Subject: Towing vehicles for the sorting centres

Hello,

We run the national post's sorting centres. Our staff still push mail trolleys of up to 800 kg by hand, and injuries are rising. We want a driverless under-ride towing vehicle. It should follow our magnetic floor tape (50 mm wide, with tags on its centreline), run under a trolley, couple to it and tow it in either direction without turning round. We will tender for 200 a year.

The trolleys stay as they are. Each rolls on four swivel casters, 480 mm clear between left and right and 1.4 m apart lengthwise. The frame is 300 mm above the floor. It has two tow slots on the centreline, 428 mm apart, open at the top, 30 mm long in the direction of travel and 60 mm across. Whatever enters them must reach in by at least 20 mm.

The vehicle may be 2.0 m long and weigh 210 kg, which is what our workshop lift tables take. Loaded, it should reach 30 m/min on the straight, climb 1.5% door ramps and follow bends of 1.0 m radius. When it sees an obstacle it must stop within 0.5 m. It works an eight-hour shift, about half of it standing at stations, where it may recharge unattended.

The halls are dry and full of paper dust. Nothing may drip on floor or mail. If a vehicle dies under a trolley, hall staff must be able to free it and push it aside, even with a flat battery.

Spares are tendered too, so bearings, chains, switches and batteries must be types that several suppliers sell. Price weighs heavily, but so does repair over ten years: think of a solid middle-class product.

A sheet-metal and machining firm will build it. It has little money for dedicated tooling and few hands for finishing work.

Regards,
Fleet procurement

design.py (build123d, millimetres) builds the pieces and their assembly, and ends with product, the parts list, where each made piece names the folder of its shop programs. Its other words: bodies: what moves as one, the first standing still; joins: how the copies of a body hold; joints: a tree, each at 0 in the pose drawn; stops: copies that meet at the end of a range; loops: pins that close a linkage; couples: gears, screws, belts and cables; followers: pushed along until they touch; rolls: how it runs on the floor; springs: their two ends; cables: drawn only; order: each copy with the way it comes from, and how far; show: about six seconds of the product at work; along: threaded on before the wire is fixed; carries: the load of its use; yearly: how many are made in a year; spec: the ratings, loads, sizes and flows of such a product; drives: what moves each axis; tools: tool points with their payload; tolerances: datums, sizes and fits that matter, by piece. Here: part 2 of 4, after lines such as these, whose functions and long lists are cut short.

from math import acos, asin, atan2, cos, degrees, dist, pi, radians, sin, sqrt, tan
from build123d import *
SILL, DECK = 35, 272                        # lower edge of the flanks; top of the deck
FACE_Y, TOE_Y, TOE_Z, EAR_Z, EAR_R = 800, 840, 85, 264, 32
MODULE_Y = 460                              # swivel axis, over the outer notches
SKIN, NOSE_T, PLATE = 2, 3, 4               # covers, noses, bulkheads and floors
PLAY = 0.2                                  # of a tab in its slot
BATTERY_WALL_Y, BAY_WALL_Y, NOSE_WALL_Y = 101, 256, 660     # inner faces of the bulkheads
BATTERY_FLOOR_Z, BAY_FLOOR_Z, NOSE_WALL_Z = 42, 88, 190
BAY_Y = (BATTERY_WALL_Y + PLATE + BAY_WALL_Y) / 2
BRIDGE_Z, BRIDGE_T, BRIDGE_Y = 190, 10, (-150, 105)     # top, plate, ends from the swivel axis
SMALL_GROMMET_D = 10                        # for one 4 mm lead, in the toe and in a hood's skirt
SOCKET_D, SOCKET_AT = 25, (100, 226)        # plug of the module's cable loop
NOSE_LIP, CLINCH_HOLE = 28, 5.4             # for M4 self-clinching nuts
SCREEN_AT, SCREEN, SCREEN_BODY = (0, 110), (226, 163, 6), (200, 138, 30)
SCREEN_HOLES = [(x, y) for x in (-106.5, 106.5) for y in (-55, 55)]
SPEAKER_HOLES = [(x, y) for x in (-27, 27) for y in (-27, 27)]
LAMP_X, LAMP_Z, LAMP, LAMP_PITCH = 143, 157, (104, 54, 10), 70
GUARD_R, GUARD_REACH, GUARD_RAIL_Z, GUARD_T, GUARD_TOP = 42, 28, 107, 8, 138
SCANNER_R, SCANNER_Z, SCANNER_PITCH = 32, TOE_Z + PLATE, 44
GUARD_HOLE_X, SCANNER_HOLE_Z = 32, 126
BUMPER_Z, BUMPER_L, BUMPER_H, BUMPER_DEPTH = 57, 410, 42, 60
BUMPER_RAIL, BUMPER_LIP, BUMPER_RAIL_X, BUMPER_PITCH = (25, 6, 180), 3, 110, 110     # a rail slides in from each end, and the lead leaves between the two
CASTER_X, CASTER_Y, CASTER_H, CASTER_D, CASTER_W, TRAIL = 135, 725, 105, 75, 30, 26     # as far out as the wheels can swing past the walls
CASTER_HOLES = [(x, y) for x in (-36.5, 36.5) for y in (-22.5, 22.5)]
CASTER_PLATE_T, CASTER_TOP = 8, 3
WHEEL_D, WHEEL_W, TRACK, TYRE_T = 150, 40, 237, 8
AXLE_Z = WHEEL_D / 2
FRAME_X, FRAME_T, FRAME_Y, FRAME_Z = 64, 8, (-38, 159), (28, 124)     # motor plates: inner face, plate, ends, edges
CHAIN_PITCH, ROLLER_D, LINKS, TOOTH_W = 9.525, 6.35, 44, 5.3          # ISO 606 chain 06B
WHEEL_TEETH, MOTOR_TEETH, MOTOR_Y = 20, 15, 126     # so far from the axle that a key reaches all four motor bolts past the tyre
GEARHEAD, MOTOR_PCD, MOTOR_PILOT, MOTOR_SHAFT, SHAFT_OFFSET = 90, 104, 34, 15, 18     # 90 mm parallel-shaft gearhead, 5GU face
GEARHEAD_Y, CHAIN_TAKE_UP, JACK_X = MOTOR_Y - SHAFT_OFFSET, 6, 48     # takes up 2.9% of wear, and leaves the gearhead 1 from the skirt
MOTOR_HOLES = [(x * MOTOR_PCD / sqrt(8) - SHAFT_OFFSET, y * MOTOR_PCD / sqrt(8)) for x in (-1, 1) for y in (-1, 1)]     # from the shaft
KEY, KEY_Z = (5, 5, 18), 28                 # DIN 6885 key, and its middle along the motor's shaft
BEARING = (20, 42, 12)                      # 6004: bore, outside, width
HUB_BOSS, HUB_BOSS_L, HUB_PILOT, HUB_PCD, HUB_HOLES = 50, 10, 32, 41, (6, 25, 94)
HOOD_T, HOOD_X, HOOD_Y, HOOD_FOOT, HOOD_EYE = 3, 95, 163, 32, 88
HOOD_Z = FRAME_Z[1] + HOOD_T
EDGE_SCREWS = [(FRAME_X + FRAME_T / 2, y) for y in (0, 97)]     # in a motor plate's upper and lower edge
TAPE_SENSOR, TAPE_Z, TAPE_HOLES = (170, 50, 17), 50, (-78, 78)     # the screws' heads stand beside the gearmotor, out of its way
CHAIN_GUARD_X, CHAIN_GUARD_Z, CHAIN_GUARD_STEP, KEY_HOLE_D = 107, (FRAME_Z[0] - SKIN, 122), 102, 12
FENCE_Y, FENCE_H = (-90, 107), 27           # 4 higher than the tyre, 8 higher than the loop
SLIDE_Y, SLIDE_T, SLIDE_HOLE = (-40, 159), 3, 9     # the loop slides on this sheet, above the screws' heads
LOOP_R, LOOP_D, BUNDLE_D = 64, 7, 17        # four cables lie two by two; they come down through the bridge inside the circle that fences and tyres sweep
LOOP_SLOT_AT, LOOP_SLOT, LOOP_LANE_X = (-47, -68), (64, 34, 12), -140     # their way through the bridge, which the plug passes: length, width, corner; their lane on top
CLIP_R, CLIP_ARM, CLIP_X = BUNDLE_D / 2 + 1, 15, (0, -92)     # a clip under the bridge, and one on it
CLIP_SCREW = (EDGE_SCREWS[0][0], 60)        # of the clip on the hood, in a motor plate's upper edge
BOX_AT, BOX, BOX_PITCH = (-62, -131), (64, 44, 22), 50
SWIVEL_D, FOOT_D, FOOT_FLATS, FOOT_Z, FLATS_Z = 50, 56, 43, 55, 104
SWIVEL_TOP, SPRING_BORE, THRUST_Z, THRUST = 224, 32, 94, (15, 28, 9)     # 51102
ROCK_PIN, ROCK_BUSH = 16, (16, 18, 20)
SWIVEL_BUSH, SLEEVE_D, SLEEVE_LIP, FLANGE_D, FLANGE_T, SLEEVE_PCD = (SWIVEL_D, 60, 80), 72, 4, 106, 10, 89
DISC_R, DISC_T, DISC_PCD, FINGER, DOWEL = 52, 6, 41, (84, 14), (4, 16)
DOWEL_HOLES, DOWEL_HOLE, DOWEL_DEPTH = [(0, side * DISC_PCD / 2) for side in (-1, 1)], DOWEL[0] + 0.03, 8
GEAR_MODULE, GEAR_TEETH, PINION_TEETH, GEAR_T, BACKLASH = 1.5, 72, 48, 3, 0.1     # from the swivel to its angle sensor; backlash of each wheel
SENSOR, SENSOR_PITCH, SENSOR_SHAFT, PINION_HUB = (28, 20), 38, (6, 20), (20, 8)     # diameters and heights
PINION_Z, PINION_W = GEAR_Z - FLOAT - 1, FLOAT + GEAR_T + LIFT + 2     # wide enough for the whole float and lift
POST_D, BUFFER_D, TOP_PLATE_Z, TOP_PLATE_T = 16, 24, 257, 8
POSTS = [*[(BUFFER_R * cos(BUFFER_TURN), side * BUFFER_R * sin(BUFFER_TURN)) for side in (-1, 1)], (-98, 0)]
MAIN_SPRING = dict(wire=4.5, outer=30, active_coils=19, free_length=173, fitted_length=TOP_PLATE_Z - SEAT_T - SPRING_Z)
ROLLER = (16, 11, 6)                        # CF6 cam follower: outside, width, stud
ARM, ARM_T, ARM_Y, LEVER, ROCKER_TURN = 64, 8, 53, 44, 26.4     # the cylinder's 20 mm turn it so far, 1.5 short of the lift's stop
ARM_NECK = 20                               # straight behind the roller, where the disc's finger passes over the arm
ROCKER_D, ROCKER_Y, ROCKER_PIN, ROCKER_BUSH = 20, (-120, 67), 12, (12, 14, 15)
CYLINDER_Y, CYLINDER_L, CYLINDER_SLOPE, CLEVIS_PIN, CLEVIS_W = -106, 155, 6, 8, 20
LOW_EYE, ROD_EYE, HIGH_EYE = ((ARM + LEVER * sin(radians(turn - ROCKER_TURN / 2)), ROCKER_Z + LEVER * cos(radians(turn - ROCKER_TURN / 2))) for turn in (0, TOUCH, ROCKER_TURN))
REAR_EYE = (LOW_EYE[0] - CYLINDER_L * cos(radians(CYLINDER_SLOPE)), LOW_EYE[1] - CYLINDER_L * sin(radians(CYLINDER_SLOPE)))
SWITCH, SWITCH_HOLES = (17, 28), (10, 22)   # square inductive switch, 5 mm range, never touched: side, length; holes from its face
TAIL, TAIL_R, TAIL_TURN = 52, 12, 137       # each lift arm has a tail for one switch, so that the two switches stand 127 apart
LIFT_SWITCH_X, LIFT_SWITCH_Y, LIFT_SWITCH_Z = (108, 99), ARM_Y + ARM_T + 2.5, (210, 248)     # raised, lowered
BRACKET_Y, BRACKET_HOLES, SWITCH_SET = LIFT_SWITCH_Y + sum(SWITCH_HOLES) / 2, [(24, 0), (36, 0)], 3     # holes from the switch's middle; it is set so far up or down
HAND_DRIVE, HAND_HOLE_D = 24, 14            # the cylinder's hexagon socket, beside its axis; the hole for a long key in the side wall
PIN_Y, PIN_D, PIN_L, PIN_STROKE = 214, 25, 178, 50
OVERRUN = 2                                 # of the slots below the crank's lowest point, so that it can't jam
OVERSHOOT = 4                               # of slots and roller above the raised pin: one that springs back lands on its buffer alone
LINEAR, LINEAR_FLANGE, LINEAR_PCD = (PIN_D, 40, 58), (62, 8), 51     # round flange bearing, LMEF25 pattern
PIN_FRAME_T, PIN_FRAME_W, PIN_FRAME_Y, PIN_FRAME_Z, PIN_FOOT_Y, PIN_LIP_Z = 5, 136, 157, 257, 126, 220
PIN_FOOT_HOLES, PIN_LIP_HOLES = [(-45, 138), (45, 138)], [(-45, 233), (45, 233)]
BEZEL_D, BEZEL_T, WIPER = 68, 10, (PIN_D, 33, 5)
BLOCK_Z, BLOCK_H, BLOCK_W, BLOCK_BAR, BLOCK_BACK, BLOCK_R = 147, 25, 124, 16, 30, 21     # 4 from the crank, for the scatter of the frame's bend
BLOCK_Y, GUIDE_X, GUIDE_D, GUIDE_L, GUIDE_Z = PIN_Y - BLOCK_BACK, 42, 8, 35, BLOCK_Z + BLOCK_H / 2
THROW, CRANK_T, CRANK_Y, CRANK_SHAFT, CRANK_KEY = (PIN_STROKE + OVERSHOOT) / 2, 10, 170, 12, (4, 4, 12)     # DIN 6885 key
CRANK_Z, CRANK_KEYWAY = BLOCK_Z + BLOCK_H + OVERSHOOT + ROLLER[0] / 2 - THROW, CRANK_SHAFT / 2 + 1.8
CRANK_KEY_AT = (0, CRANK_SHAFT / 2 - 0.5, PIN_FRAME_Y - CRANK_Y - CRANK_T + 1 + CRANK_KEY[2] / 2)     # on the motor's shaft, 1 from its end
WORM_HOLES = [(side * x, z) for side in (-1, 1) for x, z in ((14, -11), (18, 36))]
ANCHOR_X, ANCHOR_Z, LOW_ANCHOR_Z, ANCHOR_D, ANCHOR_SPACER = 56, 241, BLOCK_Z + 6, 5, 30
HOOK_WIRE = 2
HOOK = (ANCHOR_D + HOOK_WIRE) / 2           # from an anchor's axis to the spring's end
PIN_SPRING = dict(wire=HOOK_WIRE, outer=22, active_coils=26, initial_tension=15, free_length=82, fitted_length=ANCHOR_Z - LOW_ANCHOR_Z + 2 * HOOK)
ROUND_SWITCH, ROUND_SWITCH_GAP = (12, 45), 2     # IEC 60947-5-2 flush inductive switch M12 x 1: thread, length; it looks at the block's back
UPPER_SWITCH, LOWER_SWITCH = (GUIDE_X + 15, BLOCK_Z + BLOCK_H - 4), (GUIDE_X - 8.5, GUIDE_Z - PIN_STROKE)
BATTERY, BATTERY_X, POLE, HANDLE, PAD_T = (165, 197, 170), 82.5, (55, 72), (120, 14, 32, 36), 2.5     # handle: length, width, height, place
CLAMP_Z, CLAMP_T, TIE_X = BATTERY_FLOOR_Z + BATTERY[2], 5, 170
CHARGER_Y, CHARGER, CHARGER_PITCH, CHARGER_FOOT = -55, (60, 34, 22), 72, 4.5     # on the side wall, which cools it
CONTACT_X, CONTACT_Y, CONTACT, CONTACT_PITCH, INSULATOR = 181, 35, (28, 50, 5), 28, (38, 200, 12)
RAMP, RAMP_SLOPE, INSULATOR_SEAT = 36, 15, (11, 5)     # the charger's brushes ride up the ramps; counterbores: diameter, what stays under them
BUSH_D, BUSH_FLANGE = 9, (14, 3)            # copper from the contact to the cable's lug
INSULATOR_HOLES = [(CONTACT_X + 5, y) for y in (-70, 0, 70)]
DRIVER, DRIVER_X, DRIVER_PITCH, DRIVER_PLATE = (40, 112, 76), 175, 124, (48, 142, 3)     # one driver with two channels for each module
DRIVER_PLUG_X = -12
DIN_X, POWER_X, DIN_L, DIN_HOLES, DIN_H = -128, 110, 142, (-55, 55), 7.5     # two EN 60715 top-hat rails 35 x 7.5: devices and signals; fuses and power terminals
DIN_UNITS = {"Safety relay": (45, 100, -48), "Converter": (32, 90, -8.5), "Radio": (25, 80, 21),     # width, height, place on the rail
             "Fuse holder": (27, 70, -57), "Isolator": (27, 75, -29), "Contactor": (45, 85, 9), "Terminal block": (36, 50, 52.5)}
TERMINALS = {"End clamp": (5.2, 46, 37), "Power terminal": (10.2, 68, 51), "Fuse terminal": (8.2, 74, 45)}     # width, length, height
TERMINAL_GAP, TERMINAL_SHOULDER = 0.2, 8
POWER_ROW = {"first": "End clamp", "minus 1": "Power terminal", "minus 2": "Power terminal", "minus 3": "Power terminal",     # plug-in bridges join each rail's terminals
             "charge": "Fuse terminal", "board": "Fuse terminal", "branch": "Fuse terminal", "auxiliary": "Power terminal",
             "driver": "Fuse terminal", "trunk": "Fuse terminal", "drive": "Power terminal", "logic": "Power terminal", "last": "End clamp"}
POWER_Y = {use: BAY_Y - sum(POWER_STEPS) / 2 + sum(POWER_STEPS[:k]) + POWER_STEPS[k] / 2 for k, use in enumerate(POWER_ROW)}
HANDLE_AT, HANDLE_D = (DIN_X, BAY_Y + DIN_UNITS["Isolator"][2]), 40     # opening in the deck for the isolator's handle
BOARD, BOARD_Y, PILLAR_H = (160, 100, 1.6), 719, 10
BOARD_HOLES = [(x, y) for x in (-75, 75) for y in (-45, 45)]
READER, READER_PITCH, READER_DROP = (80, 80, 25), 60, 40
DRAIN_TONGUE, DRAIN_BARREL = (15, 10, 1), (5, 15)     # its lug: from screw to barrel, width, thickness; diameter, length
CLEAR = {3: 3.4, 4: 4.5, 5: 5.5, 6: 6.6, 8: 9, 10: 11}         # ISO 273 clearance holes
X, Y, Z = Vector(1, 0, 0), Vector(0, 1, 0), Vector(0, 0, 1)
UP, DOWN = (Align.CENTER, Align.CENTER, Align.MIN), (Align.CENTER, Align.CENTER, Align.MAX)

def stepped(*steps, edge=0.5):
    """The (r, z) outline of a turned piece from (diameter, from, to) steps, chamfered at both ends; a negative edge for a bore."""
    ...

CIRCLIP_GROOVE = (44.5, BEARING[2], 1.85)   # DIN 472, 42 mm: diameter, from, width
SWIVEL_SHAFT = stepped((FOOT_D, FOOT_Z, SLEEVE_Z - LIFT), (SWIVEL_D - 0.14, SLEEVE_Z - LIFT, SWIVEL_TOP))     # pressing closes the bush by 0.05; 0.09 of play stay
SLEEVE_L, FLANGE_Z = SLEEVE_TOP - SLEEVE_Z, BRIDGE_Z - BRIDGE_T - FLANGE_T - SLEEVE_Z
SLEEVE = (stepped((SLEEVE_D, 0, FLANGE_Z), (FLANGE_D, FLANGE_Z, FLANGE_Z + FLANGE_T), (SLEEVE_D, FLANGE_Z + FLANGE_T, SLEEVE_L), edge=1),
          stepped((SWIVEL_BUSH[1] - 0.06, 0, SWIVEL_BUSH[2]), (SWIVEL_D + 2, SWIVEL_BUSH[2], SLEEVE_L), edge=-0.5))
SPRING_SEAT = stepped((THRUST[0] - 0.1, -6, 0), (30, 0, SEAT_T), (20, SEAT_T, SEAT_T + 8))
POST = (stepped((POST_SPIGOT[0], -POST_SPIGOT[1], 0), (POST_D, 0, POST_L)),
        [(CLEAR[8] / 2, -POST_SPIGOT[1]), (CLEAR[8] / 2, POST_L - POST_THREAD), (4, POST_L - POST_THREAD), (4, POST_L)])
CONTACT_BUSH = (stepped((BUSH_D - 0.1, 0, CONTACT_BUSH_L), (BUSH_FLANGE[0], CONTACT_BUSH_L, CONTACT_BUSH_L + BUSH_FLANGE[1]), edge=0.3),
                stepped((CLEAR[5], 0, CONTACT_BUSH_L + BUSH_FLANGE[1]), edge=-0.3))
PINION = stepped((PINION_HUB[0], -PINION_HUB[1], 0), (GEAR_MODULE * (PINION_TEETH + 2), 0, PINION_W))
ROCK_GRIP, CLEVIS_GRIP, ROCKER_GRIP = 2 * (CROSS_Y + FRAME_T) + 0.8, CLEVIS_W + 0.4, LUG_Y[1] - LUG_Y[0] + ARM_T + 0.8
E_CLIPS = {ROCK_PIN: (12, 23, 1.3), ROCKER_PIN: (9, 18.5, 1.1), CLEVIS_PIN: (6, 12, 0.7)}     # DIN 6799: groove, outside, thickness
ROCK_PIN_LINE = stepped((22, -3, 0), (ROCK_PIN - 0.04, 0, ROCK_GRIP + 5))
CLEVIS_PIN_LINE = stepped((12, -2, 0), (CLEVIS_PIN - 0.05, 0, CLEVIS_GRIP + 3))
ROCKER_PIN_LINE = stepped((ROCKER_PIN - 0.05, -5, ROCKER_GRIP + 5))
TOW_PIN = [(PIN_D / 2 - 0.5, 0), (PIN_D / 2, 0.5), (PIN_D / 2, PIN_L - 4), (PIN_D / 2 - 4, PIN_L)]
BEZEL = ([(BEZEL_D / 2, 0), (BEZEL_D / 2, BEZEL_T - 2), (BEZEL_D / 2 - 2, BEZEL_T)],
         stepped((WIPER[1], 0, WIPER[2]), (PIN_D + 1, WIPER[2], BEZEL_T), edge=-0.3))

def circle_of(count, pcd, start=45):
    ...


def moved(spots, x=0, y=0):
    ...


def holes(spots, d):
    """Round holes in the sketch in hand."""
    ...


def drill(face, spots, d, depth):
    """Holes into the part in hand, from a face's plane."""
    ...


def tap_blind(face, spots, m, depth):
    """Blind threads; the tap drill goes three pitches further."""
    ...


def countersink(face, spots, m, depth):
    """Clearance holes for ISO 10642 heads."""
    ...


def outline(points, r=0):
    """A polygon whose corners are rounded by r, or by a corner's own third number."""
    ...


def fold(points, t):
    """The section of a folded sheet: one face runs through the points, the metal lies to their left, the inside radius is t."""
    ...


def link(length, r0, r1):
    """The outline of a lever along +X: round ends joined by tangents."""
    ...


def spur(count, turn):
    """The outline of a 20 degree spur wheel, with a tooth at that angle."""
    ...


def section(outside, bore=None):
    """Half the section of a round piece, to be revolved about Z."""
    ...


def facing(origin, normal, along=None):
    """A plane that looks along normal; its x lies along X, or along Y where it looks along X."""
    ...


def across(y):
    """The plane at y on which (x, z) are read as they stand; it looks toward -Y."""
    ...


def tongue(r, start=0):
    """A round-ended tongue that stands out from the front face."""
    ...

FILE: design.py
def make_chain_guard():
    """A pan under the chain, shut behind the wheel's rim and beside the motor's sprocket; the hood's skirt shuts its far end.
    It stays on while the chain is tensioned: a key reaches each motor bolt through a hole."""
    (low, top), rear, front = CHAIN_GUARD_Z, FRAME_Y[0] - 2 * SKIN, HOOD_Y - HOOD_T - 1
    inner, outer, hub = FRAME_X - 3, TRACK / 2 - WHEEL_W / 2 - 2.5, HUB_BOSS / 2 + 2
    with BuildPart() as guard:
        extrude(Plane.YZ.offset(inner) * fold([(rear, top), (rear, low), (front, low)], SKIN), amount=outer - inner)
        extrude(across(CHAIN_GUARD_STEP) * fold([(outer, low), (CHAIN_GUARD_X, low), (CHAIN_GUARD_X, top)], SKIN), amount=CHAIN_GUARD_STEP - front)
        with Locations((outer, hub, low)):
            Box(3 * SKIN, CHAIN_GUARD_STEP - hub, SKIN, align=(Align.MAX, Align.MIN, Align.MIN), mode=Mode.SUBTRACT)     # bend relief
        extrude(across(CHAIN_GUARD_STEP - 3) * fold([(outer - 3 * SKIN, low), (outer, low), (outer, top)], SKIN), amount=CHAIN_GUARD_STEP - hub - 6)
        drill(Plane.XY.offset(FRAME_Z[0]), EDGE_SCREWS, CLEAR[4], SKIN)
        drill(Plane.YZ.offset(CHAIN_GUARD_X), moved(MOTOR_HOLES, MOTOR_Y + CHAIN_TAKE_UP / 2, AXLE_Z), KEY_HOLE_D, CHAIN_GUARD_X - outer + SKIN)
    return guard.part


def make_loop_fence():
    """Keeps the cable loop off the wheel."""
    with BuildPart() as fence:
        side = [(FRAME_X - 3, HOOD_Z), (HOOD_X, HOOD_Z), (HOOD_X, HOOD_Z + FENCE_H)]
        extrude(across(FENCE_Y[1]) * fold(side, SKIN), amount=FENCE_Y[1] - FENCE_Y[0])
        drill(Plane.XY.offset(HOOD_Z + SKIN), [*EDGE_SCREWS, CLIP_SCREW], CLEAR[4], SKIN)
    return fence.part


def make_loop_slide():
    """Stuck on the fences' feet with transfer tape; the hood's screws lie sunk in its holes."""
    with BuildPart() as slide:
        with BuildSketch():
            with Locations((0, sum(SLIDE_Y) / 2)):
                RectangleRounded(2 * (HOOD_X - 2 * SKIN), SLIDE_Y[1] - SLIDE_Y[0], 6)
            with Locations((0, -HOOD_EYE / 2)):
                SlotCenterToCenter(HOOD_EYE, HOOD_EYE, rotation=90, mode=Mode.SUBTRACT)
            holes([*EDGE_SCREWS, (-EDGE_SCREWS[0][0], 0)], SLIDE_HOLE)
        extrude(amount=SLIDE_T)
    return slide.part


def make_swivel_shaft():
    top = Plane.XY.offset(SWIVEL_TOP)
    with BuildPart() as shaft:
        revolve(section(SWIVEL_SHAFT), Axis.Z)
        drill(top, [(0, 0)], SPRING_BORE, SWIVEL_TOP - THRUST_Z - 4)
        drill(top, [(0, 0)], THRUST[1] + 0.5, SWIVEL_TOP - THRUST_Z)
        with Locations(*[(0, side * (FOOT_FLATS / 2 + 5), FLATS_Z) for side in (-1, 1)]):
            Box(FOOT_D, 10, FLATS_Z - FOOT_Z, align=DOWN, mode=Mode.SUBTRACT)
        drill(across(-FOOT_FLATS / 2), [(0, AXLE_Z)], ROCK_BUSH[1], FOOT_FLATS)
        tap_blind(top, circle_of(4, DISC_PCD), 4, 12)
        drill(top, DOWEL_HOLES, DOWEL[0], DOWEL_DEPTH)
        with Locations(top.offset(-DOWEL_DEPTH)), Locations(*DOWEL_HOLES):     # the drill's point
            Cone(0, DOWEL[0] / 2, 0.3 * DOWEL[0], align=DOWN, mode=Mode.SUBTRACT)
    return shaft.part


def headed_pin(line, d, grip):
    """A pin with a groove for an E-clip at the end of its grip."""
    groove, _, clip = E_CLIPS[d]
    with BuildPart() as pin:
        revolve(section(line), Axis.Z)
        with BuildSketch(Plane.XY.offset(grip), *([Plane.XY.offset(-clip - 0.05)] if d == ROCKER_PIN else [])):
            Circle(d / 2)
            holes([(0, 0)], groove)
        extrude(amount=clip + 0.05, mode=Mode.SUBTRACT)
    return pin.part


def make_rock_pin():
    return headed_pin(ROCK_PIN_LINE, ROCK_PIN, ROCK_GRIP)


def make_clevis_pin():
    return headed_pin(CLEVIS_PIN_LINE, CLEVIS_PIN, CLEVIS_GRIP)


def make_rocker_pin():
    return headed_pin(ROCKER_PIN_LINE, ROCKER_PIN, ROCKER_GRIP)


def make_sleeve():
    with BuildPart() as sleeve:
        revolve(section(*SLEEVE), Axis.Z)
        drill(Plane.XY.offset(FLANGE_Z + FLANGE_T), circle_of(4, SLEEVE_PCD), CLEAR[8], FLANGE_T)
    return sleeve.part


def make_lift_disc():
    """The rocker lifts it; its finger ends the swivel at the buffers, and two dowels take that torque."""
    with BuildPart() as disc:
        with BuildSketch():
            Circle(DISC_R)
            RectangleRounded(*FINGER, 3, align=(Align.MAX, Align.CENTER))
            holes([(0, 0)], SPRING_BORE + 1)
            holes(circle_of(4, DISC_PCD), CLEAR[4])
            holes(DOWEL_HOLES, DOWEL_HOLE)
        extrude(amount=DISC_T)
    return disc.part


def make_steering_gear():
    with BuildPart() as gear:
        extrude(spur(GEAR_TEETH, 0), amount=GEAR_T)
        top = Plane.XY.offset(GEAR_T)
        drill(top, [(0, 0)], SPRING_BORE + 1, GEAR_T)
        drill(top, circle_of(4, DISC_PCD), CLEAR[4], GEAR_T)
        drill(top, DOWEL_HOLES, DOWEL_HOLE, GEAR_T)
    return gear.part


def make_sensor_pinion():
    """The steering gear slides up and down its teeth."""
    with BuildPart() as pinion:
        revolve(section(PINION), Axis.Z)
        extrude(Plane.XY.offset(-PINION_HUB[1]) * spur(PINION_TEETH, 180 / PINION_TEETH), amount=PINION_HUB[1] + PINION_W, mode=Mode.INTERSECT)
        drill(facing((0, 0, -PINION_HUB[1]), -Z), [(0, 0)], SENSOR_SHAFT[0], SENSOR_SHAFT[1] + 2)
        drill(facing((PINION_HUB[0] / 2, 0, -PINION_HUB[1] / 2), X), [(0, 0)], 4, PINION_HUB[0] / 2)
    return pinion.part


def make_top_plate():
    with BuildPart() as plate:
        with BuildSketch():
            add(outline(POSTS))
            offset(amount=15)
            holes([(0, 0)], THRUST[0] + 0.2)
        extrude(amount=TOP_PLATE_T)
        countersink(Plane.XY.offset(TOP_PLATE_T), POSTS, 8, TOP_PLATE_T)
    return plate.part


def make_post():
    with BuildPart() as post:
        revolve(section(*POST), Axis.Z)
    return post.part


def make_spring_seat():
    with BuildPart() as seat:
        revolve(section(SPRING_SEAT), Axis.Z)
    return seat.part


def ring(bore, outside, width):
    with BuildPart() as part:
        with BuildSketch():
            Circle(outside / 2)
            holes([(0, 0)], bore)
        extrude(amount=width)
    return part.part


def make_suspension_spring():
    return ring(MAIN_SPRING["outer"] - 2 * MAIN_SPRING["wire"], MAIN_SPRING["outer"], MAIN_SPRING["fitted_length"])


# ================================================================ module lift
def make_rocker_tube():
    length = ROCKER_Y[1] - ROCKER_Y[0]
    with BuildPart() as tube:
        add(ring(ROCKER_BUSH[1] - 1, ROCKER_D, length))
        for end in (Plane.XY.offset(length), facing((0, 0, 0), -Z)):
            drill(end, [(0, 0)], ROCKER_BUSH[1], ROCKER_BUSH[2] + 3)
    return tube.part


def rocker_arm(length, tip, hole, neck=0, tail=False):
    with BuildPart() as arm:
        with BuildSketch():
            add(link(length - neck, ROCKER_D / 2 + 5, tip))
            if neck:
                with Locations((length - neck / 2, 0)):
                    SlotCenterToCenter(neck, 2 * tip)
            if tail:
                add(link(TAIL, ROCKER_D / 2 + 5, TAIL_R), rotation=TAIL_TURN)
            holes([(0, 0)], ROCKER_D + PLAY)
            holes([(length, 0)], hole)
        extrude(amount=ARM_T)
    return arm.part


def make_lift_arm():
    return rocker_arm(ARM, 6.5, ROLLER[2], ARM_NECK, tail=True)


def make_rocker_lever():
    return rocker_arm(LEVER, 9, CLEVIS_PIN)


def make_switch_bracket():
    """With slots for either switch, whose middle is on x = 0."""
    face, top = SWITCH[0] / 2, LIFT_SWITCH_Z[1] + SWITCH[0] / 2
    with BuildPart() as bracket:
        extrude(Plane.XZ * fold([(face, top), (face, BRIDGE_Z), (BRACKET_HOLES[1][0] + 9, BRIDGE_Z)], NOSE_T), amount=12, both=True)
        with BuildSketch(Plane.YZ.offset(face)), Locations(*[(u - sum(SWITCH_HOLES) / 2, z) for u in SWITCH_HOLES for z in LIFT_SWITCH_Z]):
            SlotCenterToCenter(2 * SWITCH_SET, CLEAR[3], rotation=90)
        extrude(amount=NOSE_T, mode=Mode.SUBTRACT)
        drill(Plane.XY.offset(BRIDGE_Z + NOSE_T), BRACKET_HOLES, CLEAR[5], NOSE_T)
    return bracket.part


# ================================================================ tow pin
def make_pin_frame():
    t, back, top = PIN_FRAME_T, across(PIN_FRAME_Y), Plane.XY.offset(PIN_FRAME_Z)
    with BuildPart() as frame:
        side = [(BAY_WALL_Y, PIN_LIP_Z), (BAY_WALL_Y, PIN_FRAME_Z), (PIN_FRAME_Y, PIN_FRAME_Z), (PIN_FRAME_Y, BAY_FLOOR_Z + t), (PIN_FOOT_Y, BAY_FLOOR_Z + t)]
        extrude(Plane.YZ * fold(side, t), amount=PIN_FRAME_W / 2, both=True)
        drill(top, [(0, PIN_Y)], LINEAR[1] + 0.3, t)
        drill(top, moved(circle_of(4, LINEAR_PCD), y=PIN_Y), 5, t)
        drill(Plane.XY.offset(BAY_FLOOR_Z + t), PIN_FOOT_HOLES, 5, t)
        drill(across(BAY_WALL_Y - t), PIN_LIP_HOLES + [(side * ANCHOR_X, ANCHOR_Z) for side in (-1, 1)], 5, t)
        drill(back, [(0, CRANK_Z)], CRANK_SHAFT + 4, t)
        drill(back, moved(WORM_HOLES, y=CRANK_Z), CLEAR[4], t)
        drill(back, [UPPER_SWITCH], ROUND_SWITCH[0], t)
        drill(back, [(LOWER_SWITCH[0] - u, LOWER_SWITCH[1]) for u in SWITCH_HOLES], 3, t)
        with BuildSketch(back), Locations(*[(side * GUIDE_X, GUIDE_Z + (OVERSHOOT - PIN_STROKE - OVERRUN) / 2) for side in (-1, 1)]):
            SlotOverall(OVERSHOOT + PIN_STROKE + OVERRUN + GUIDE_D + 0.1, GUIDE_D + 0.6, rotation=90)     # the slots' lower ends stop the pin
        extrude(amount=-t, mode=Mode.SUBTRACT)
    return frame.part


def make_tow_pin():
    with BuildPart() as pin:
        revolve(section(TOW_PIN), Axis.Z)
    return pin.part


def make_pin_block():
    bar = BLOCK_BAR - BLOCK_BACK
    half = [(BLOCK_W / 2, -BLOCK_BACK, 2), (BLOCK_W / 2, bar, 2), (BLOCK_R, bar, 8), (BLOCK_R, BLOCK_R, 14)]
    with BuildPart() as block:
        extrude(outline(half + [(-x, y, r) for x, y, r in half[::-1]]), amount=BLOCK_H)
        drill(Plane.XY.offset(BLOCK_H), [(0, 0)], PIN_D + 0.02, BLOCK_H)
        drill(across(-BLOCK_BACK), [(side * GUIDE_X, BLOCK_H / 2) for side in (-1, 1)], 6, BLOCK_BAR)
        drill(across(-BLOCK_BACK), [(side * ANCHOR_X, LOW_ANCHOR_Z - BLOCK_Z) for side in (-1, 1)], 5, BLOCK_BAR)
        drill(across(0), [(0, BLOCK_H / 2)], 8, BLOCK_R)
    return block.part


def make_crank():
    with BuildPart() as crank:
        with BuildSketch():
            add(link(THROW, 13, 8))
            holes([(0, 0)], CRANK_SHAFT)
            holes([(THROW, 0)], ROLLER[2])
            Rectangle(CRANK_KEYWAY, CRANK_KEY[0], align=(Align.MIN, Align.CENTER), mode=Mode.SUBTRACT)
        extrude(amount=CRANK_T)
        drill(Plane.YZ, [(0, CRANK_T / 2)], 5, 13)
    return crank.part


def make_pin_bezel():
    with BuildPart() as bezel:
        revolve(section(*BEZEL), Axis.Z)
        countersink(Plane.XY.offset(BEZEL_T), circle_of(4, LINEAR_PCD), 5, BEZEL_T)
    return bezel.part


def make_pin_spring():
    outer, length = PIN_SPRING["outer"], PIN_SPRING["fitted_length"]
    with BuildPart() as spring:
        add(ring(outer - 2 * HOOK_WIRE, outer, length))
        drill(across(-outer / 2), [(0, HOOK), (0, length - HOOK)], ANCHOR_D, outer)     # the hooks' eyes
        with Locations(*[(0, side * outer / 2, z) for side in (-1, 1) for z in (0, length)]):
            Box(outer, outer / 2, outer, mode=Mode.SUBTRACT)     # and their flat sides
    return spring.part


# ================================================================ electrics
def make_driver_plate():
    with BuildPart() as plate:
        with BuildSketch():
            RectangleRounded(*DRIVER_PLATE[:2], 4)
            holes([(0, side * DRIVER_PITCH / 2) for side in (-1, 1)], CLEAR[4])
        extrude(amount=DRIVER_PLATE[2])
    return plate.part


def make_battery_clamp():
    with BuildPart() as clamp:
        with BuildSketch():
            RectangleRounded(2 * TIE_X + 16, 40, 4)
            holes([(-TIE_X, 0), (TIE_X, 0)], CLEAR[5])
        extrude(amount=CLAMP_T)
    return clamp.part


def make_contact_insulator():
    """Its back lies on z = 0; the contacts lie flush in its face, between two ramps."""
    width, length, t = INSULATOR
    face, tip = Plane.XY.offset(t), t - RAMP * tan(radians(RAMP_SLOPE))
    half = [(length / 2, 0), (length / 2, tip), (length / 2 - RAMP, t)]
    with BuildPart() as block:
        extrude(Plane.YZ * outline(half + [(-y, z) for y, z in half[::-1]]), amount=width / 2, both=True)
        with BuildSketch(face), Locations((0, -CONTACT_Y), (0, CONTACT_Y)):
            RectangleRounded(CONTACT[0] + 2 * PLAY, CONTACT[1] + 2 * PLAY, 6 + PLAY)
        extrude(amount=-CONTACT[2], mode=Mode.SUBTRACT)
        drill(face, [(0, side * CONTACT_Y + u * CONTACT_PITCH / 2) for side in (-1, 1) for u in (-1, 1)], BUSH_D, t)
        drill(face, moved(INSULATOR_HOLES, -CONTACT_X), CLEAR[5], t)
        drill(face, moved(INSULATOR_HOLES, -CONTACT_X), INSULATOR_SEAT[0], t - INSULATOR_SEAT[1])
    return block.part


def make_contact_bush():
    """The screw clamps contact, bush and lug metal on metal; the flange only keeps the contact in its pocket."""
    with BuildPart() as bush:
        revolve(section(*CONTACT_BUSH), Axis.Z)
    return bush.part


def make_charge_contact():
    with BuildPart() as contact:
        with BuildSketch():
            RectangleRounded(*CONTACT[:2], 6)
        extrude(amount=CONTACT[2])
        countersink(Plane.XY.offset(CONTACT[2]), [(0, u * CONTACT_PITCH / 2) for u in (-1, 1)], 5, CONTACT[2])
    return contact.part


def make_control_board():
    with BuildPart() as board:
        with BuildSketch():
            Rectangle(*BOARD[:2])
            holes(BOARD_HOLES, 3.2)
        extrude(amount=BOARD[2])
    return board.part


# ================================================================ bought units, to their catalogue sizes
def screw(kind, m, length):
    """ISO 7380 button, ISO 4762 cap, ISO 10642 countersunk, ISO 4017 hexagon or ISO 4026 set screw; the shank points to -Z."""
    r, key = m / 2, {3: 2, 4: 2.5, 5: 3, 6: 4, 8: 5}.get(m)
    tip = [(r - 0.5, -length), (r, 0.5 - length)]
    with BuildPart() as part:
        if kind == 7380:
            head, top = {3: 2.85, 4: 3.8, 5: 4.75, 6: 5.25, 8: 7}[m], 0.55 * m
            with BuildSketch(Plane.XZ):
                with BuildLine():
                    Polyline((0.4 * m, top), (0, top), (0, -length), *tip, (r, 0), (head, 0), (head, 0.15 * top))
                    RadiusArc((head, 0.15 * top), (0.4 * m, top), -m)
                make_face()
            revolve(axis=Axis.Z)
        elif kind == 4762:
            head, top, key = {3: 2.75, 5: 4.25, 6: 5}[m], m, {3: 2.5, 5: 4, 6: 5}[m]
            revolve(section([*tip, (r, 0), (head, 0), (head, 0.9 * m), (head - 0.1 * m, m)]), Axis.Z)
        elif kind == 10642:
            top = 0
            revolve(section([*tip, (r, -0.62 * m), (1.12 * m, 0)]), Axis.Z)
        else:
            top, key = 0, r
            revolve(section([*tip, (r, 0)]), Axis.Z)
        if kind == 4017:
            with BuildSketch():
                RegularPolygon({6: 10, 8: 13, 10: 16}[m] / 2, 6, major_radius=False)
            extrude(amount={6: 4, 8: 5.3, 10: 6.4}[m])
        else:
            with BuildSketch(Plane.XY.offset(top)):
                RegularPolygon(key / 2, 6, major_radius=False)
            extrude(amount=-0.4 * m, mode=Mode.SUBTRACT)
    return part.part


def nut(m, flats, height):
    with BuildPart() as part:
        with BuildSketch():
            RegularPolygon(flats / 2, 6, major_radius=False)
            holes([(0, 0)], m)
        extrude(amount=height)
    return part.part


def make_clinch_nut():
    with BuildPart() as part:
        revolve(section([(CLINCH_HOLE / 2, -0.9), (CLINCH_HOLE / 2, 0), (3.95, 0), (3.95, 2)], [(2, -0.9), (2, 2)]), Axis.Z)
    return part.part


def e_clip(d):
    groove, outside, t = E_CLIPS[d]
    with BuildPart() as clip:
        add(ring(groove, outside, t))
        Box(outside, 0.84 * groove, t, align=(Align.MIN, Align.CENTER, Align.MIN), mode=Mode.SUBTRACT)
    return clip.part


def rod(d, length):
    with BuildPart() as part:
        Cylinder(d / 2, length, align=DOWN)
    return part.part


def make_circlip():
    with BuildPart() as clip:
        add(ring(36.5, CIRCLIP_GROOVE[0], 1.75))
        Box(BEARING[1], 6, 1.75, align=(Align.MIN, Align.CENTER, Align.MIN), mode=Mode.SUBTRACT)
    return clip.part


def make_gearmotor():
    """The output is on the Z axis, off the middle of the body."""
    middle = (-SHAFT_OFFSET, 0)
    with BuildPart() as motor:
        with BuildSketch(), Locations(middle):
            RectangleRounded(GEARHEAD, GEARHEAD, 6)
        extrude(amount=-60)
        with BuildSketch(Plane.XY.offset(-60)) as stator:
            with Locations(middle):
                Rectangle(GEARHEAD - 4, GEARHEAD - 4)
            chamfer(stator.vertices(), 12)
        extrude(amount=-62)
        with Locations((*middle, -122)):
            Cylinder(36, 33, align=DOWN)     # brake
        Cylinder(MOTOR_PILOT / 2, 4, align=UP)
        drill(Plane.XY.offset(4), [(0, 0)], MOTOR_SHAFT + 0.1, 34)
        drill(Plane.XY, MOTOR_HOLES, 6, 14)
    return motor.part


def make_gearmotor_shaft():
    with BuildPart() as shaft:
        revolve(section(stepped((MOTOR_SHAFT, -30, 38))), Axis.Z)
        with Locations((0, MOTOR_SHAFT / 2 - 0.5, KEY_Z)):
            Box(*KEY, mode=Mode.SUBTRACT)
    return shaft.part


def parallel_key(sizes):
    with BuildPart() as key:
        Box(*sizes)
    return key.part


def make_dowel():
    with BuildPart() as dowel:
        revolve(section(stepped((DOWEL[0], 0, DOWEL[1]), edge=0.4)), Axis.Z)
    return dowel.part


def make_steering_sensor():
    with BuildPart() as sensor:
        with BuildSketch():
            SlotCenterToCenter(SENSOR_PITCH, 10, rotation=90)
            holes([(0, side * SENSOR_PITCH / 2) for side in (-1, 1)], CLEAR[4])
        extrude(amount=3)
        Cylinder(SENSOR[0] / 2, SENSOR[1], align=UP)
        drill(Plane.XY.offset(SENSOR[1]), [(0, 0)], SENSOR_SHAFT[0] + 0.1, 12)
    return sensor.part


def make_steering_sensor_shaft():
    """It leaves the sensor at z = 0; its flat looks along +X."""
    d, length = SENSOR_SHAFT
    with BuildPart() as shaft:
        revolve(section(stepped((d - 0.02, -12, length))), Axis.Z)
        with Locations((d / 2 - 0.5, 0, 2)):
            Box(1, d, length, align=(Align.MIN, Align.CENTER, Align.MIN), mode=Mode.SUBTRACT)
    return shaft.part


def pitch_radius(teeth):
    return CHAIN_PITCH / 2 / sin(pi / teeth)


def teeth(count):
    """A 06B sprocket's outline, with a gap on +X."""
    seat = ROLLER_D / 2 + 0.1
    with BuildSketch() as gap:
        Circle(seat)
        Polygon((-seat / 2, -seat * sqrt(0.75)), (3, -5.5), (3, 5.5), (-seat / 2, seat * sqrt(0.75)), align=None)
    with BuildSketch() as wheel:
        Circle(pitch_radius(count) + 1.7)
        with PolarLocations(pitch_radius(count), count):
            add(gap.sketch, mode=Mode.SUBTRACT)
    return wheel.sketch


def make_wheel_sprocket():
    with BuildPart() as wheel:
        extrude(teeth(WHEEL_TEETH), amount=TOOTH_W)
        drill(Plane.XY.offset(TOOTH_W), [(0, 0)], HUB_PILOT, TOOTH_W)
        drill(Plane.XY.offset(TOOTH_W), circle_of(4, HUB_PCD), CLEAR[5], TOOTH_W)
    return wheel.part


def make_motor_sprocket():
    with BuildPart() as wheel:
        extrude(teeth(MOTOR_TEETH), amount=TOOTH_W)
        Cylinder(16, 19, align=UP)
        drill(Plane.XY.offset(19), [(0, 0)], MOTOR_SHAFT, 19)
        Box(KEY[0], MOTOR_SHAFT / 2 + 2.3, 19, align=(Align.CENTER, Align.MIN, Align.MIN), mode=Mode.SUBTRACT)
        drill(facing((16, 0, 14), X), [(0, 0)], 5, 16)
    return wheel.part


def chain_pins():
    """Where the chain's pins lie, with the wheel at the origin and the motor on +X."""
    big, small = pitch_radius(WHEEL_TEETH), pitch_radius(MOTOR_TEETH)
    lean = asin((big - small) / MOTOR_Y)
    wrap, span = (pi / 2 + lean) / (2 * pi) * WHEEL_TEETH, MOTOR_Y * cos(lean) / CHAIN_PITCH
    upper = []
    for k in range(LINKS // 2 + 1):
        if k <= wrap:
            upper.append((-big * cos(2 * pi * k / WHEEL_TEETH), big * sin(2 * pi * k / WHEEL_TEETH)))
        elif k <= wrap + span:
            run = (k - wrap) * CHAIN_PITCH
            upper.append((big * sin(lean) + run * cos(lean), big * cos(lean) - run * sin(lean)))
        else:
            turn = 2 * pi * (LINKS / 2 - k) / MOTOR_TEETH
            upper.append((MOTOR_Y + small * cos(turn), small * sin(turn)))
    return upper + [(x, -y) for x, y in upper[-2:0:-1]]


def make_chain():
    pins = chain_pins()
    links = [Location(((a[0] + b[0]) / 2, (a[1] + b[1]) / 2), degrees(atan2(b[1] - a[1], b[0] - a[0]))) for a, b in zip(pins, pins[1:] + pins[:1])]
    with BuildPart() as chain:
        with BuildSketch(), Locations(*pins):
            Circle(ROLLER_D / 2)
        extrude(amount=2.9, both=True)
        for first, inside, height in ((0, 2.9, 8.2), (1, 4.2, 7.4)):     # inner plates, outer plates
            with BuildSketch(Plane.XY.offset(inside), Plane.XY.offset(-inside - 1.3)), Locations(*links[first::2]):
                SlotCenterToCenter(CHAIN_PITCH, height)
            extrude(amount=1.3)
    return chain.part


def make_tape_sensor():
    with BuildPart() as sensor:
        Box(*TAPE_SENSOR, align=UP)
        chamfer(sensor.faces().sort_by(Axis.Z)[-1].edges(), 2)
        drill(facing((0, 0, 0), -Z), [(x, 0) for x in TAPE_HOLES], 4, 9)
    return sensor.part


def make_junction_box():
    with BuildPart() as box:
        Box(*BOX, align=UP)
        fillet(box.edges().filter_by(Axis.Z), 5)
        drill(facing((0, 0, 0), -Z), [(u * BOX_PITCH / 2, 0) for u in (-1, 1)], 4, 7)
    return box.part


def make_loop_clip():
    """Round the Y axis; its tab lies along +X."""
    with BuildPart() as clip:
        with BuildSketch(Plane.XZ):
            Circle(CLIP_R)
            with Locations((0, CLIP_R)):
                Rectangle(CLIP_ARM + 6, 1.5, align=(Align.MIN, Align.MAX))
            holes([(0, 0)], BUNDLE_D)
        extrude(amount=6, both=True)
        drill(Plane.XY.offset(CLIP_R), [(CLIP_ARM, 0)], CLEAR[4], 1.5)
    return clip.part


def make_roller():
    """Its shoulder is on z = 0, the stud below."""
    with BuildPart() as roller:
        revolve(section(stepped((ROLLER[2], -16, 0), (11, 0, 0.6), (ROLLER[0], 0.6, 0.6 + ROLLER[1]))), Axis.Z)
    return roller.part


def clevis(length):
    """A fork end along +X, its eye at the origin, its pin along Z."""
    with BuildPart() as fork:
        with Locations((length / 2 - 5, 0, 0)):
            Box(length + 10, 18, CLEVIS_W)
        chamfer(fork.faces().sort_by(Axis.X)[0].edges().filter_by(Axis.Z), 4)
        Box(32, 20, ARM_T + 0.4, mode=Mode.SUBTRACT)
        Hole(CLEVIS_PIN / 2)
    return fork.part


def make_lift_cylinder():
    """Along +X from its rear eye; the motor lies beside the tube."""
    with BuildPart() as cylinder:
        add(clevis(20))
        with BuildSketch(Plane.YZ.offset(20)), Locations((0, 19)):
            SlotCenterToCenter(38, 40, rotation=90)
        extrude(amount=26)
        with BuildSketch(Plane.YZ.offset(46)):
            Circle(14)
        extrude(amount=CYLINDER_L - 46 - 26)
        with BuildSketch(Plane.YZ.offset(46)), Locations((0, 38)):
            Circle(18)
        extrude(amount=66)
        drill(Plane.YZ.offset(CYLINDER_L - 26), [(0, 0)], 18.1, 80)
        with BuildSketch(Plane.YZ.offset(20)), Locations((0, HAND_DRIVE)):     # hand drive, for a 6 mm key
            RegularPolygon(3, 6, major_radius=False)
        extrude(amount=8, mode=Mode.SUBTRACT)
    return cylinder.part


def make_lift_rod():
    """Along +X from its eye."""
    with BuildPart() as part:
        add(clevis(24))
        with BuildSketch(Plane.YZ.offset(24)):
            Circle(9)
        extrude(amount=82)
    return part.part

def make_limit_switch():
    """Its sensing face is on x = 0; it lies on z = 0."""
    with BuildPart() as switch:
        Box(SWITCH[1], SWITCH[0], SWITCH[0], align=(Align.MIN, Align.CENTER, Align.MIN))
        chamfer(switch.faces().sort_by(Axis.X)[0].edges(), 1)
        drill(Plane.XY.offset(SWITCH[0]), [(u, 0) for u in SWITCH_HOLES], CLEAR[3], SWITCH[0])
    return switch.part


def make_round_switch():
    """Its sensing face is on z = 0."""
    with BuildPart() as switch:
        revolve(section(stepped((ROUND_SWITCH[0], 0, ROUND_SWITCH[1]))), Axis.Z)
    return switch.part


def make_linear_bearing():
    with BuildPart() as bearing:
        low, top = LINEAR_FLANGE[1] - LINEAR[2], LINEAR_FLANGE[1]
        revolve(section(stepped((LINEAR[1], low, 0), (LINEAR_FLANGE[0], 0, top)), stepped((PIN_D + 0.08, low, top), edge=-0.5)), Axis.Z)
        drill(Plane.XY.offset(top), circle_of(4, LINEAR_PCD), CLEAR[5], top)
    return bearing.part


def make_pin_motor():
    """The output looks along -Z, the motor along +Y."""
    with BuildPart() as motor:
        with BuildSketch(), Locations((0, 12)):
            RectangleRounded(52, 68, 5)
        extrude(amount=40)
        with BuildSketch(across(46)), Locations((0, 20)):
            Circle(19.5)
        extrude(amount=-62)
        drill(facing((0, 0, 0), -Z), [(0, 0)], CRANK_SHAFT + 0.1, 28)
        drill(facing((0, 0, 0), -Z), [(x, -y) for x, y in WORM_HOLES], 4, 8)
    return motor.part


def make_pin_motor_shaft():
    with BuildPart() as shaft:
        revolve(section(stepped((CRANK_SHAFT - 0.02, PIN_FRAME_Y - CRANK_Y - CRANK_T, 28))), Axis.Z)
        with Locations(CRANK_KEY_AT):
            Box(*CRANK_KEY, mode=Mode.SUBTRACT)
    return shaft.part


def make_shoulder_screw():
    """ISO 7379, 8 x 35; its shoulder is on z = 0."""
    with BuildPart() as part:
        revolve(section(stepped((6, -11, 0), (GUIDE_D, 0, GUIDE_L), (13, GUIDE_L, GUIDE_L + 5.5))), Axis.Z)
        with BuildSketch(Plane.XY.offset(GUIDE_L + 5.5)):
            RegularPolygon(2, 6, major_radius=False)
        extrude(amount=-3, mode=Mode.SUBTRACT)
    return part.part


def make_spring_anchor():
    with BuildPart() as anchor:
        revolve(section(stepped((5, -6, 0), (ANCHOR_D, 0, 17.5), (8, 17.5, 19), edge=0.3)), Axis.Z)
        add(nut(5, 8, 2.5))
    return anchor.part


def make_anchor_spacer():
    with BuildPart() as spacer:
        with BuildSketch():
            RegularPolygon(5, 6, major_radius=False)
        extrude(amount=ANCHOR_SPACER)
        Cylinder(2.5, PIN_FRAME_T, align=DOWN)
        drill(Plane.XY.offset(ANCHOR_SPACER), [(0, 0)], 5, 10)
    return spacer.part


def make_caster_top():
    """Hangs from z = 0."""
    with BuildPart() as top:
        with BuildSketch():
            RectangleRounded(95, 65, 8)
            holes(CASTER_HOLES, CLEAR[8])
        extrude(amount=-CASTER_TOP)
        Cylinder(29, 9, align=DOWN)
        Cylinder(7, 19, align=DOWN)
        with Locations((0, 0, -19)):
            Cylinder(11, 3, align=DOWN)
    return top.part


def make_caster_fork():
    """On the floor's level; the wheel trails toward +Y."""
    crown, axle, half = CASTER_H - 9, CASTER_D / 2, CASTER_W / 2 + 1
    with BuildPart() as fork:
        with Locations((0, 0, crown)):
            Cylinder(31, 9.9, align=DOWN)
        with BuildSketch(Plane.YZ.offset(half), Plane.YZ.offset(-half - 3)):
            add(outline([(-24, crown - 5, 0), (TRAIL - 8, axle - 12, 8), (TRAIL + 15, axle - 8, 8), (24, crown - 5, 0)]))
        extrude(amount=3)
        with Locations(Plane.YZ), Locations((TRAIL, axle)):
            Cylinder(5, 2 * half + 12)
        drill(Plane.XY.offset(crown), [(0, 0)], 14.1, 9.9)
    return fork.part


def make_caster_wheel():
    with BuildPart() as wheel:
        half = CASTER_W / 2
        rim = [(5.05, -half - 0.9, 0), (11, -half - 0.9, 0), (13, -6, 0), (27, -6, 0), (29, -half, 0), (CASTER_D / 2, -half, 5)]
        revolve(Plane.XZ * outline(rim + [(r, -z, edge) for r, z, edge in rim[::-1]]), Axis.Z)
    return wheel.part


def make_bumper():
    """Along X, its back on y = 0; the rails lie in a T-slot, and the lead leaves from the slot's floor."""
    half, slot = BUMPER_H / 2, BUMPER_RAIL[0] / 2 + 0.2
    with BuildPart() as bumper:
        side = [(0, -half, 2), (BUMPER_DEPTH - 12, 2 - half, 8), (BUMPER_DEPTH + 2, half - 4, 6), (0, half, 2)]
        extrude(Plane.YZ * outline(side), amount=BUMPER_L / 2, both=True)
        with BuildSketch(Plane.YZ):
            Rectangle(2 * BUMPER_LIP, 10)
            with Locations((BUMPER_LIP, 0)):
                Rectangle(BUMPER_RAIL[1] + 1, 2 * slot, align=(Align.MIN, Align.CENTER))
        extrude(amount=BUMPER_L / 2, both=True, mode=Mode.SUBTRACT)
        drill(across(0), [(0, 0)], SMALL_GROMMET_D + 6, BUMPER_LIP)
    return bumper.part


def make_scanner():
    """Stands on z = 0 with its back on y = 0; the window is the waist above the guard's rail."""
    window = GUARD_RAIL_Z + GUARD_T - SCANNER_Z + 2
    with BuildPart() as scanner:
        extrude(tongue(SCANNER_R), amount=window)
        extrude(tongue(SCANNER_R - 2), amount=GUARD_TOP - SCANNER_Z - 1)
        drill(across(0), [(u * SCANNER_PITCH / 2, SCANNER_HOLE_Z - SCANNER_Z) for u in (-1, 1)], 4, 7)
    return scanner.part


def make_lamp():
    with BuildPart() as lamp:
        with BuildSketch():
            RectangleRounded(*LAMP[:2], 6)
        extrude(amount=LAMP[2])
        with BuildSketch(Plane.XY.offset(LAMP[2])):
            RectangleRounded(LAMP[0] - 14, LAMP[1] - 14, 4)
        extrude(amount=-1, mode=Mode.SUBTRACT)
        drill(facing((0, 0, 0), -Z), [(u * LAMP_PITCH / 2, 0) for u in (-1, 1)], 4, 8)
    return lamp.part


def make_lamp_lens():
    with BuildPart() as lens:
        with BuildSketch():
            RectangleRounded(LAMP[0] - 14, LAMP[1] - 14, 4)
        extrude(amount=3)
        fillet(lens.faces().sort_by(Axis.Z)[-1].edges(), 2)
    return lens.part


def make_touch_panel():
    with BuildPart() as panel:
        with BuildSketch():
            RectangleRounded(*SCREEN[:2], 6)
        extrude(amount=SCREEN[2])
        chamfer(panel.faces().sort_by(Axis.Z)[-1].edges(), 2)
        with BuildSketch():
            RectangleRounded(*SCREEN_BODY[:2], 3)
        extrude(amount=-SCREEN_BODY[2])
        with Locations((-8, 0, SCREEN[2])):
            Box(154, 96, 1, align=DOWN, mode=Mode.SUBTRACT)     # screen
        drill(Plane.XY.offset(SCREEN[2]), [(90, -10)], 24, 5)     # service socket
        drill(facing((0, 0, 0), -Z), SCREEN_HOLES, 4, 5)
    return panel.part


def make_speaker():
    with BuildPart() as speaker:
        with BuildSketch():
            RectangleRounded(68, 68, 7)
            holes(SPEAKER_HOLES, 4)
        extrude(amount=-6)
        revolve(section([(18, -32), (18, -20), (30, -6)]), Axis.Z)
        revolve(section([(8, -12), (28, 0)]), Axis.Z, mode=Mode.SUBTRACT)
    return speaker.part


def panel_device(*head):
    """A 22 mm device: contact block, threaded neck and the (r, z) outline of its head above the panel."""
    with BuildPart() as device:
        revolve(section([(9, -36), (9, -16), (11, -16), (11, 0), *head]), Axis.Z)
    return device.part


def make_button():
    return panel_device((14, 0), (14, 3), (12, 5), (10, 5), (10, 7), (8, 8))


def make_key_switch():
    with BuildPart() as switch:
        add(panel_device((15, 0), (15, 6), (12, 9)))
        with BuildSketch(Plane.XZ), Locations((0, 16)):
            RectangleRounded(20, 18, 5)
        extrude(amount=1.2, both=True)
    return switch.part


def make_emergency_stop():
    return panel_device((15, 0), (15, 10), (10, 12), (10, 20), (19, 21), (20, 26), (16, 31), (7, 33))


def make_antenna():
    return panel_device((17, 0), (17, 6), (14, 12), (8, 15))


def grommet(d, t):
    """For a hole of d in a wall of t; its groove begins on z = 0."""
    lip = d + round(0.3 * d) / 2
    with BuildPart() as part:
        revolve(section(stepped((lip, -2, 0), (d, 0, t), (lip, t, t + 2), edge=0.8), stepped((d - 5, -2, t + 2), edge=-0.5)), Axis.Z)
    return part.part


def make_slot_grommet():
    """Lines the loop's slot in the bridge; its groove begins on z = 0."""
    length, width, corner = LOOP_SLOT
    with BuildPart() as part:
        with BuildSketch(Plane.XY.offset(-2), Plane.XY.offset(BRIDGE_T)):
            RectangleRounded(length + 5, width + 5, corner + 2.5)
        extrude(amount=2)
        with BuildSketch():
            RectangleRounded(*LOOP_SLOT)
        extrude(amount=BRIDGE_T)
        with BuildSketch(Plane.XY.offset(-2)):
            RectangleRounded(length - 4, width - 4, corner - 2)
        extrude(amount=BRIDGE_T + 4, mode=Mode.SUBTRACT)
    return part.part


def make_module_socket():
    """Its flange is on z = 0, with the loop's angled plug on it, which looks along +Y."""
    with BuildPart() as socket:
        revolve(section(stepped((SOCKET_D, -14, 0), (33, 0, 4), (27, 4, 34))), Axis.Z)
        with BuildSketch(across(0)), Locations((0, 22)):
            Circle(11)
        extrude(amount=-22)
    return socket.part


def make_battery():
    length, width, height, place = HANDLE
    with BuildPart() as battery:
        Box(*BATTERY, align=UP)
        fillet(battery.edges().filter_by(Axis.Z), 6)
        with Locations(*[(side * POLE[0], POLE[1], BATTERY[2]) for side in (-1, 1)]):
            Cylinder(8, 5, align=UP)
            Cylinder(5, 10, align=UP)
        bow = [(length / 2, BATTERY[2]), (length / 2, BATTERY[2] + height), (-length / 2, BATTERY[2] + height), (-length / 2, BATTERY[2])]
        for side in (-1, 1):
            extrude(across(side * place) * fold(bow, 5), amount=width / 2, both=True)
    return battery.part


def make_pole_cover():
    with BuildPart() as cover:
        revolve(section([(12, 0), (12, 13), (9, 16)], [(7.75, 0), (7.75, 5), (10, 5), (10, 12), (8, 14), (0, 14), (0, 16)]), Axis.Z)
    return cover.part


def make_battery_pad():
    with BuildPart() as pad:
        Box(300, 40, PAD_T, align=UP)
    return pad.part


def make_charge_module():
    with BuildPart() as module:
        Box(CHARGER_PITCH + 12, CHARGER[1], CHARGER_FOOT, align=UP)
        Box(*CHARGER, align=UP)
        with Locations((0, -CHARGER[1] / 2, CHARGER[2] / 2)):
            Box(24, 6, 10)     # the fuse's cap
        drill(Plane.XY.offset(CHARGER_FOOT), [(u * CHARGER_PITCH / 2, 0) for u in (-1, 1)], CLEAR[4], CHARGER_FOOT)
    return module.part


def make_motor_driver():
    with BuildPart() as driver:
        Box(DRIVER[0], DRIVER_PITCH + 12, 3, align=UP)
        Box(*DRIVER, align=UP)
        with Locations((DRIVER[0] / 2, 0, 8)), GridLocations(0, 10, 1, 10):     # fins
            Box(12, 6, DRIVER[2], align=UP, mode=Mode.SUBTRACT)
        with Locations(*[(DRIVER_PLUG_X, y, DRIVER[2]) for y in (-34, 0, 34)]):     # supply, signal and motor plugs
            Box(12, 26, 10, align=UP)
        drill(Plane.XY.offset(3), [(0, side * DRIVER_PITCH / 2) for side in (-1, 1)], CLEAR[4], 3)
    return driver.part


def make_din_rail():
    with BuildPart() as rail:
        side = [(-17.5, DIN_H - 1), (-13.5, DIN_H - 1), (-13.5, 0), (13.5, 0), (13.5, DIN_H - 1), (17.5, DIN_H - 1)]
        extrude(Plane.XZ * fold(side, 1), amount=DIN_L / 2, both=True)
        drill(Plane.XY.offset(1), [(0, y) for y in DIN_HOLES], CLEAR[4], 1)
    return rail.part


def rail_section(length, height, shoulder, head):
    """Of a rail device: its two catches reach under the rail's flanges, its terminals are on its shoulders."""
    half = [(17.6, DIN_H), (17.6, DIN_H - 1), (17, DIN_H - 1), (18.5, 3), (length / 2, 3), (length / 2, height - shoulder), (head / 2, height - shoulder), (head / 2, height)]
    return Plane.XZ * outline(half + [(-x, z) for x, z in half[::-1]])


def rail_terminal(name):
    width, length, height = TERMINALS[name]
    with BuildPart() as terminal:
        extrude(rail_section(length, height, TERMINAL_SHOULDER, length - 32), amount=width / 2, both=True)
        if name == "Fuse terminal":
            with Locations((0, 0, height)):
                Box(19, 5, 12, align=UP)     # ISO 8820-3 blade fuse
    return terminal.part


def din_unit(name):
    width, height, _ = DIN_UNITS[name]
    with BuildPart() as unit:
        extrude(rail_section(90, height, 20, 46), amount=width / 2, both=True)
        with Locations((0, 0, height)):
            Box(30, width - 8, 1, align=DOWN, mode=Mode.SUBTRACT)
    return unit.part


def make_isolator():
    """With an extension shaft; its handle lies flush in the deck."""
    top, r = DECK - BAY_FLOOR_Z, HANDLE_D / 2 - 1
    with BuildPart() as isolator:
        add(din_unit("Isolator"))
        revolve(section([(3, DIN_UNITS["Isolator"][1] - 1), (3, top - 14), (r, top - 14), (r, top - 10)]), Axis.Z)
        with BuildSketch(Plane.XY.offset(top - 10)):
            SlotOverall(2 * r - 2, 9)
        extrude(amount=10)
    return isolator.part


def make_vent_plug():
    """Its flange lies on z = 0."""
    r = HANDLE_D / 2
    with BuildPart() as plug:
        revolve(section([(r - 0.5, -6), (r + 0.5, -SKIN), (r, -SKIN), (r, 0), (r + 2.5, 0), (r + 1.5, 1.5)], [(r - 1.5, -6), (r - 1.5, 0), (0, 0), (0, 1.5)]), Axis.Z)
        with BuildSketch(), GridLocations(0, 6, 1, 5):
            SlotOverall(24, 3)
        extrude(amount=1.5, mode=Mode.SUBTRACT)
    return plug.part


def make_pillar():
    with BuildPart() as pillar:
        add(nut(3, 5.5, PILLAR_H))
        with Locations((0, 0, 3)):
            Cylinder(1.5, 9, align=DOWN)
    return pillar.part


def make_tag_reader():
    with BuildPart() as reader:
        Box(*READER, align=DOWN)
        fillet(reader.edges().filter_by(Axis.Z), 8)
        drill(Plane.XY, [(u * READER_PITCH / 2, 0) for u in (-1, 1)], CLEAR[5], READER[2])
    return reader.part


def make_drain_lug():
    """An angled ring lug that hangs from z = 0. The rope is crimped into its barrel."""
    arm, width, t = DRAIN_TONGUE
    with BuildPart() as part:
        with BuildSketch():
            with Locations((arm / 2, 0)):
                SlotCenterToCenter(arm, width)
            holes([(0, 0)], CLEAR[5])
        extrude(amount=-t)
        with Locations((arm, 0)):
            Cylinder(DRAIN_BARREL[0] / 2, DRAIN_BARREL[1], align=DOWN)
    return part.part


# ================================================================ places
ENDS = (Rot(0, 0, 180), Location())         # front, rear
FRONT = ENDS[0]
MODULE = Pos(0, MODULE_Y, 0)
HALVES = (Location(), Rot(0, 0, 180))       # a module's two wheel drives
CASTERS = [Pos(x, y, 0) for y in (-CASTER_Y, CASTER_Y) for x in (-CASTER_X, CASTER_X)]
ALONG_CYLINDER = Vector(ROD_EYE[0] - REAR_EYE[0], 0, ROD_EYE[1] - REAR_EYE[1]).normalized()
PAIR = (-1, 1)


def at(x, y, z, normal=Z, along=None):
    return facing((x, y, z), normal, along).location


def on(plane, spots):
    return [plane.location * Pos(*spot) for spot in spots]


def under(plane, spots):
    return [place * Rot(180, 0, 0) for place in on(plane, spots)]


def level(z, spots):
    return on(Plane.XY.offset(z), spots)


def on_axle(x, y=0):
    return at(x, y, AXLE_Z, X)


def ends(piece, *places):
    """Copies at both ends of the vehicle, the front ones first."""
    return [end * place * piece for end in ENDS for place in places or [Location()]]


def modules(piece, *places):
    return ends(piece, *[MODULE * place for place in places or [Location()]])


def drives(piece, *places):
    return modules(piece, *[half * place for half in HALVES for place in places or [Location()]])


def rail_place(name):
    return Pos(DIN_X, BAY_Y + DIN_UNITS[name][2], BAY_FLOOR_Z)


def power_places(name):
    return [Pos(POWER_X, POWER_Y[use], BAY_FLOOR_Z) for use, kind in POWER_ROW.items() if kind == name]


LAMPS = [end * at(side * LAMP_X, FACE_Y, LAMP_Z, Y) for end in ENDS for side in PAIR]
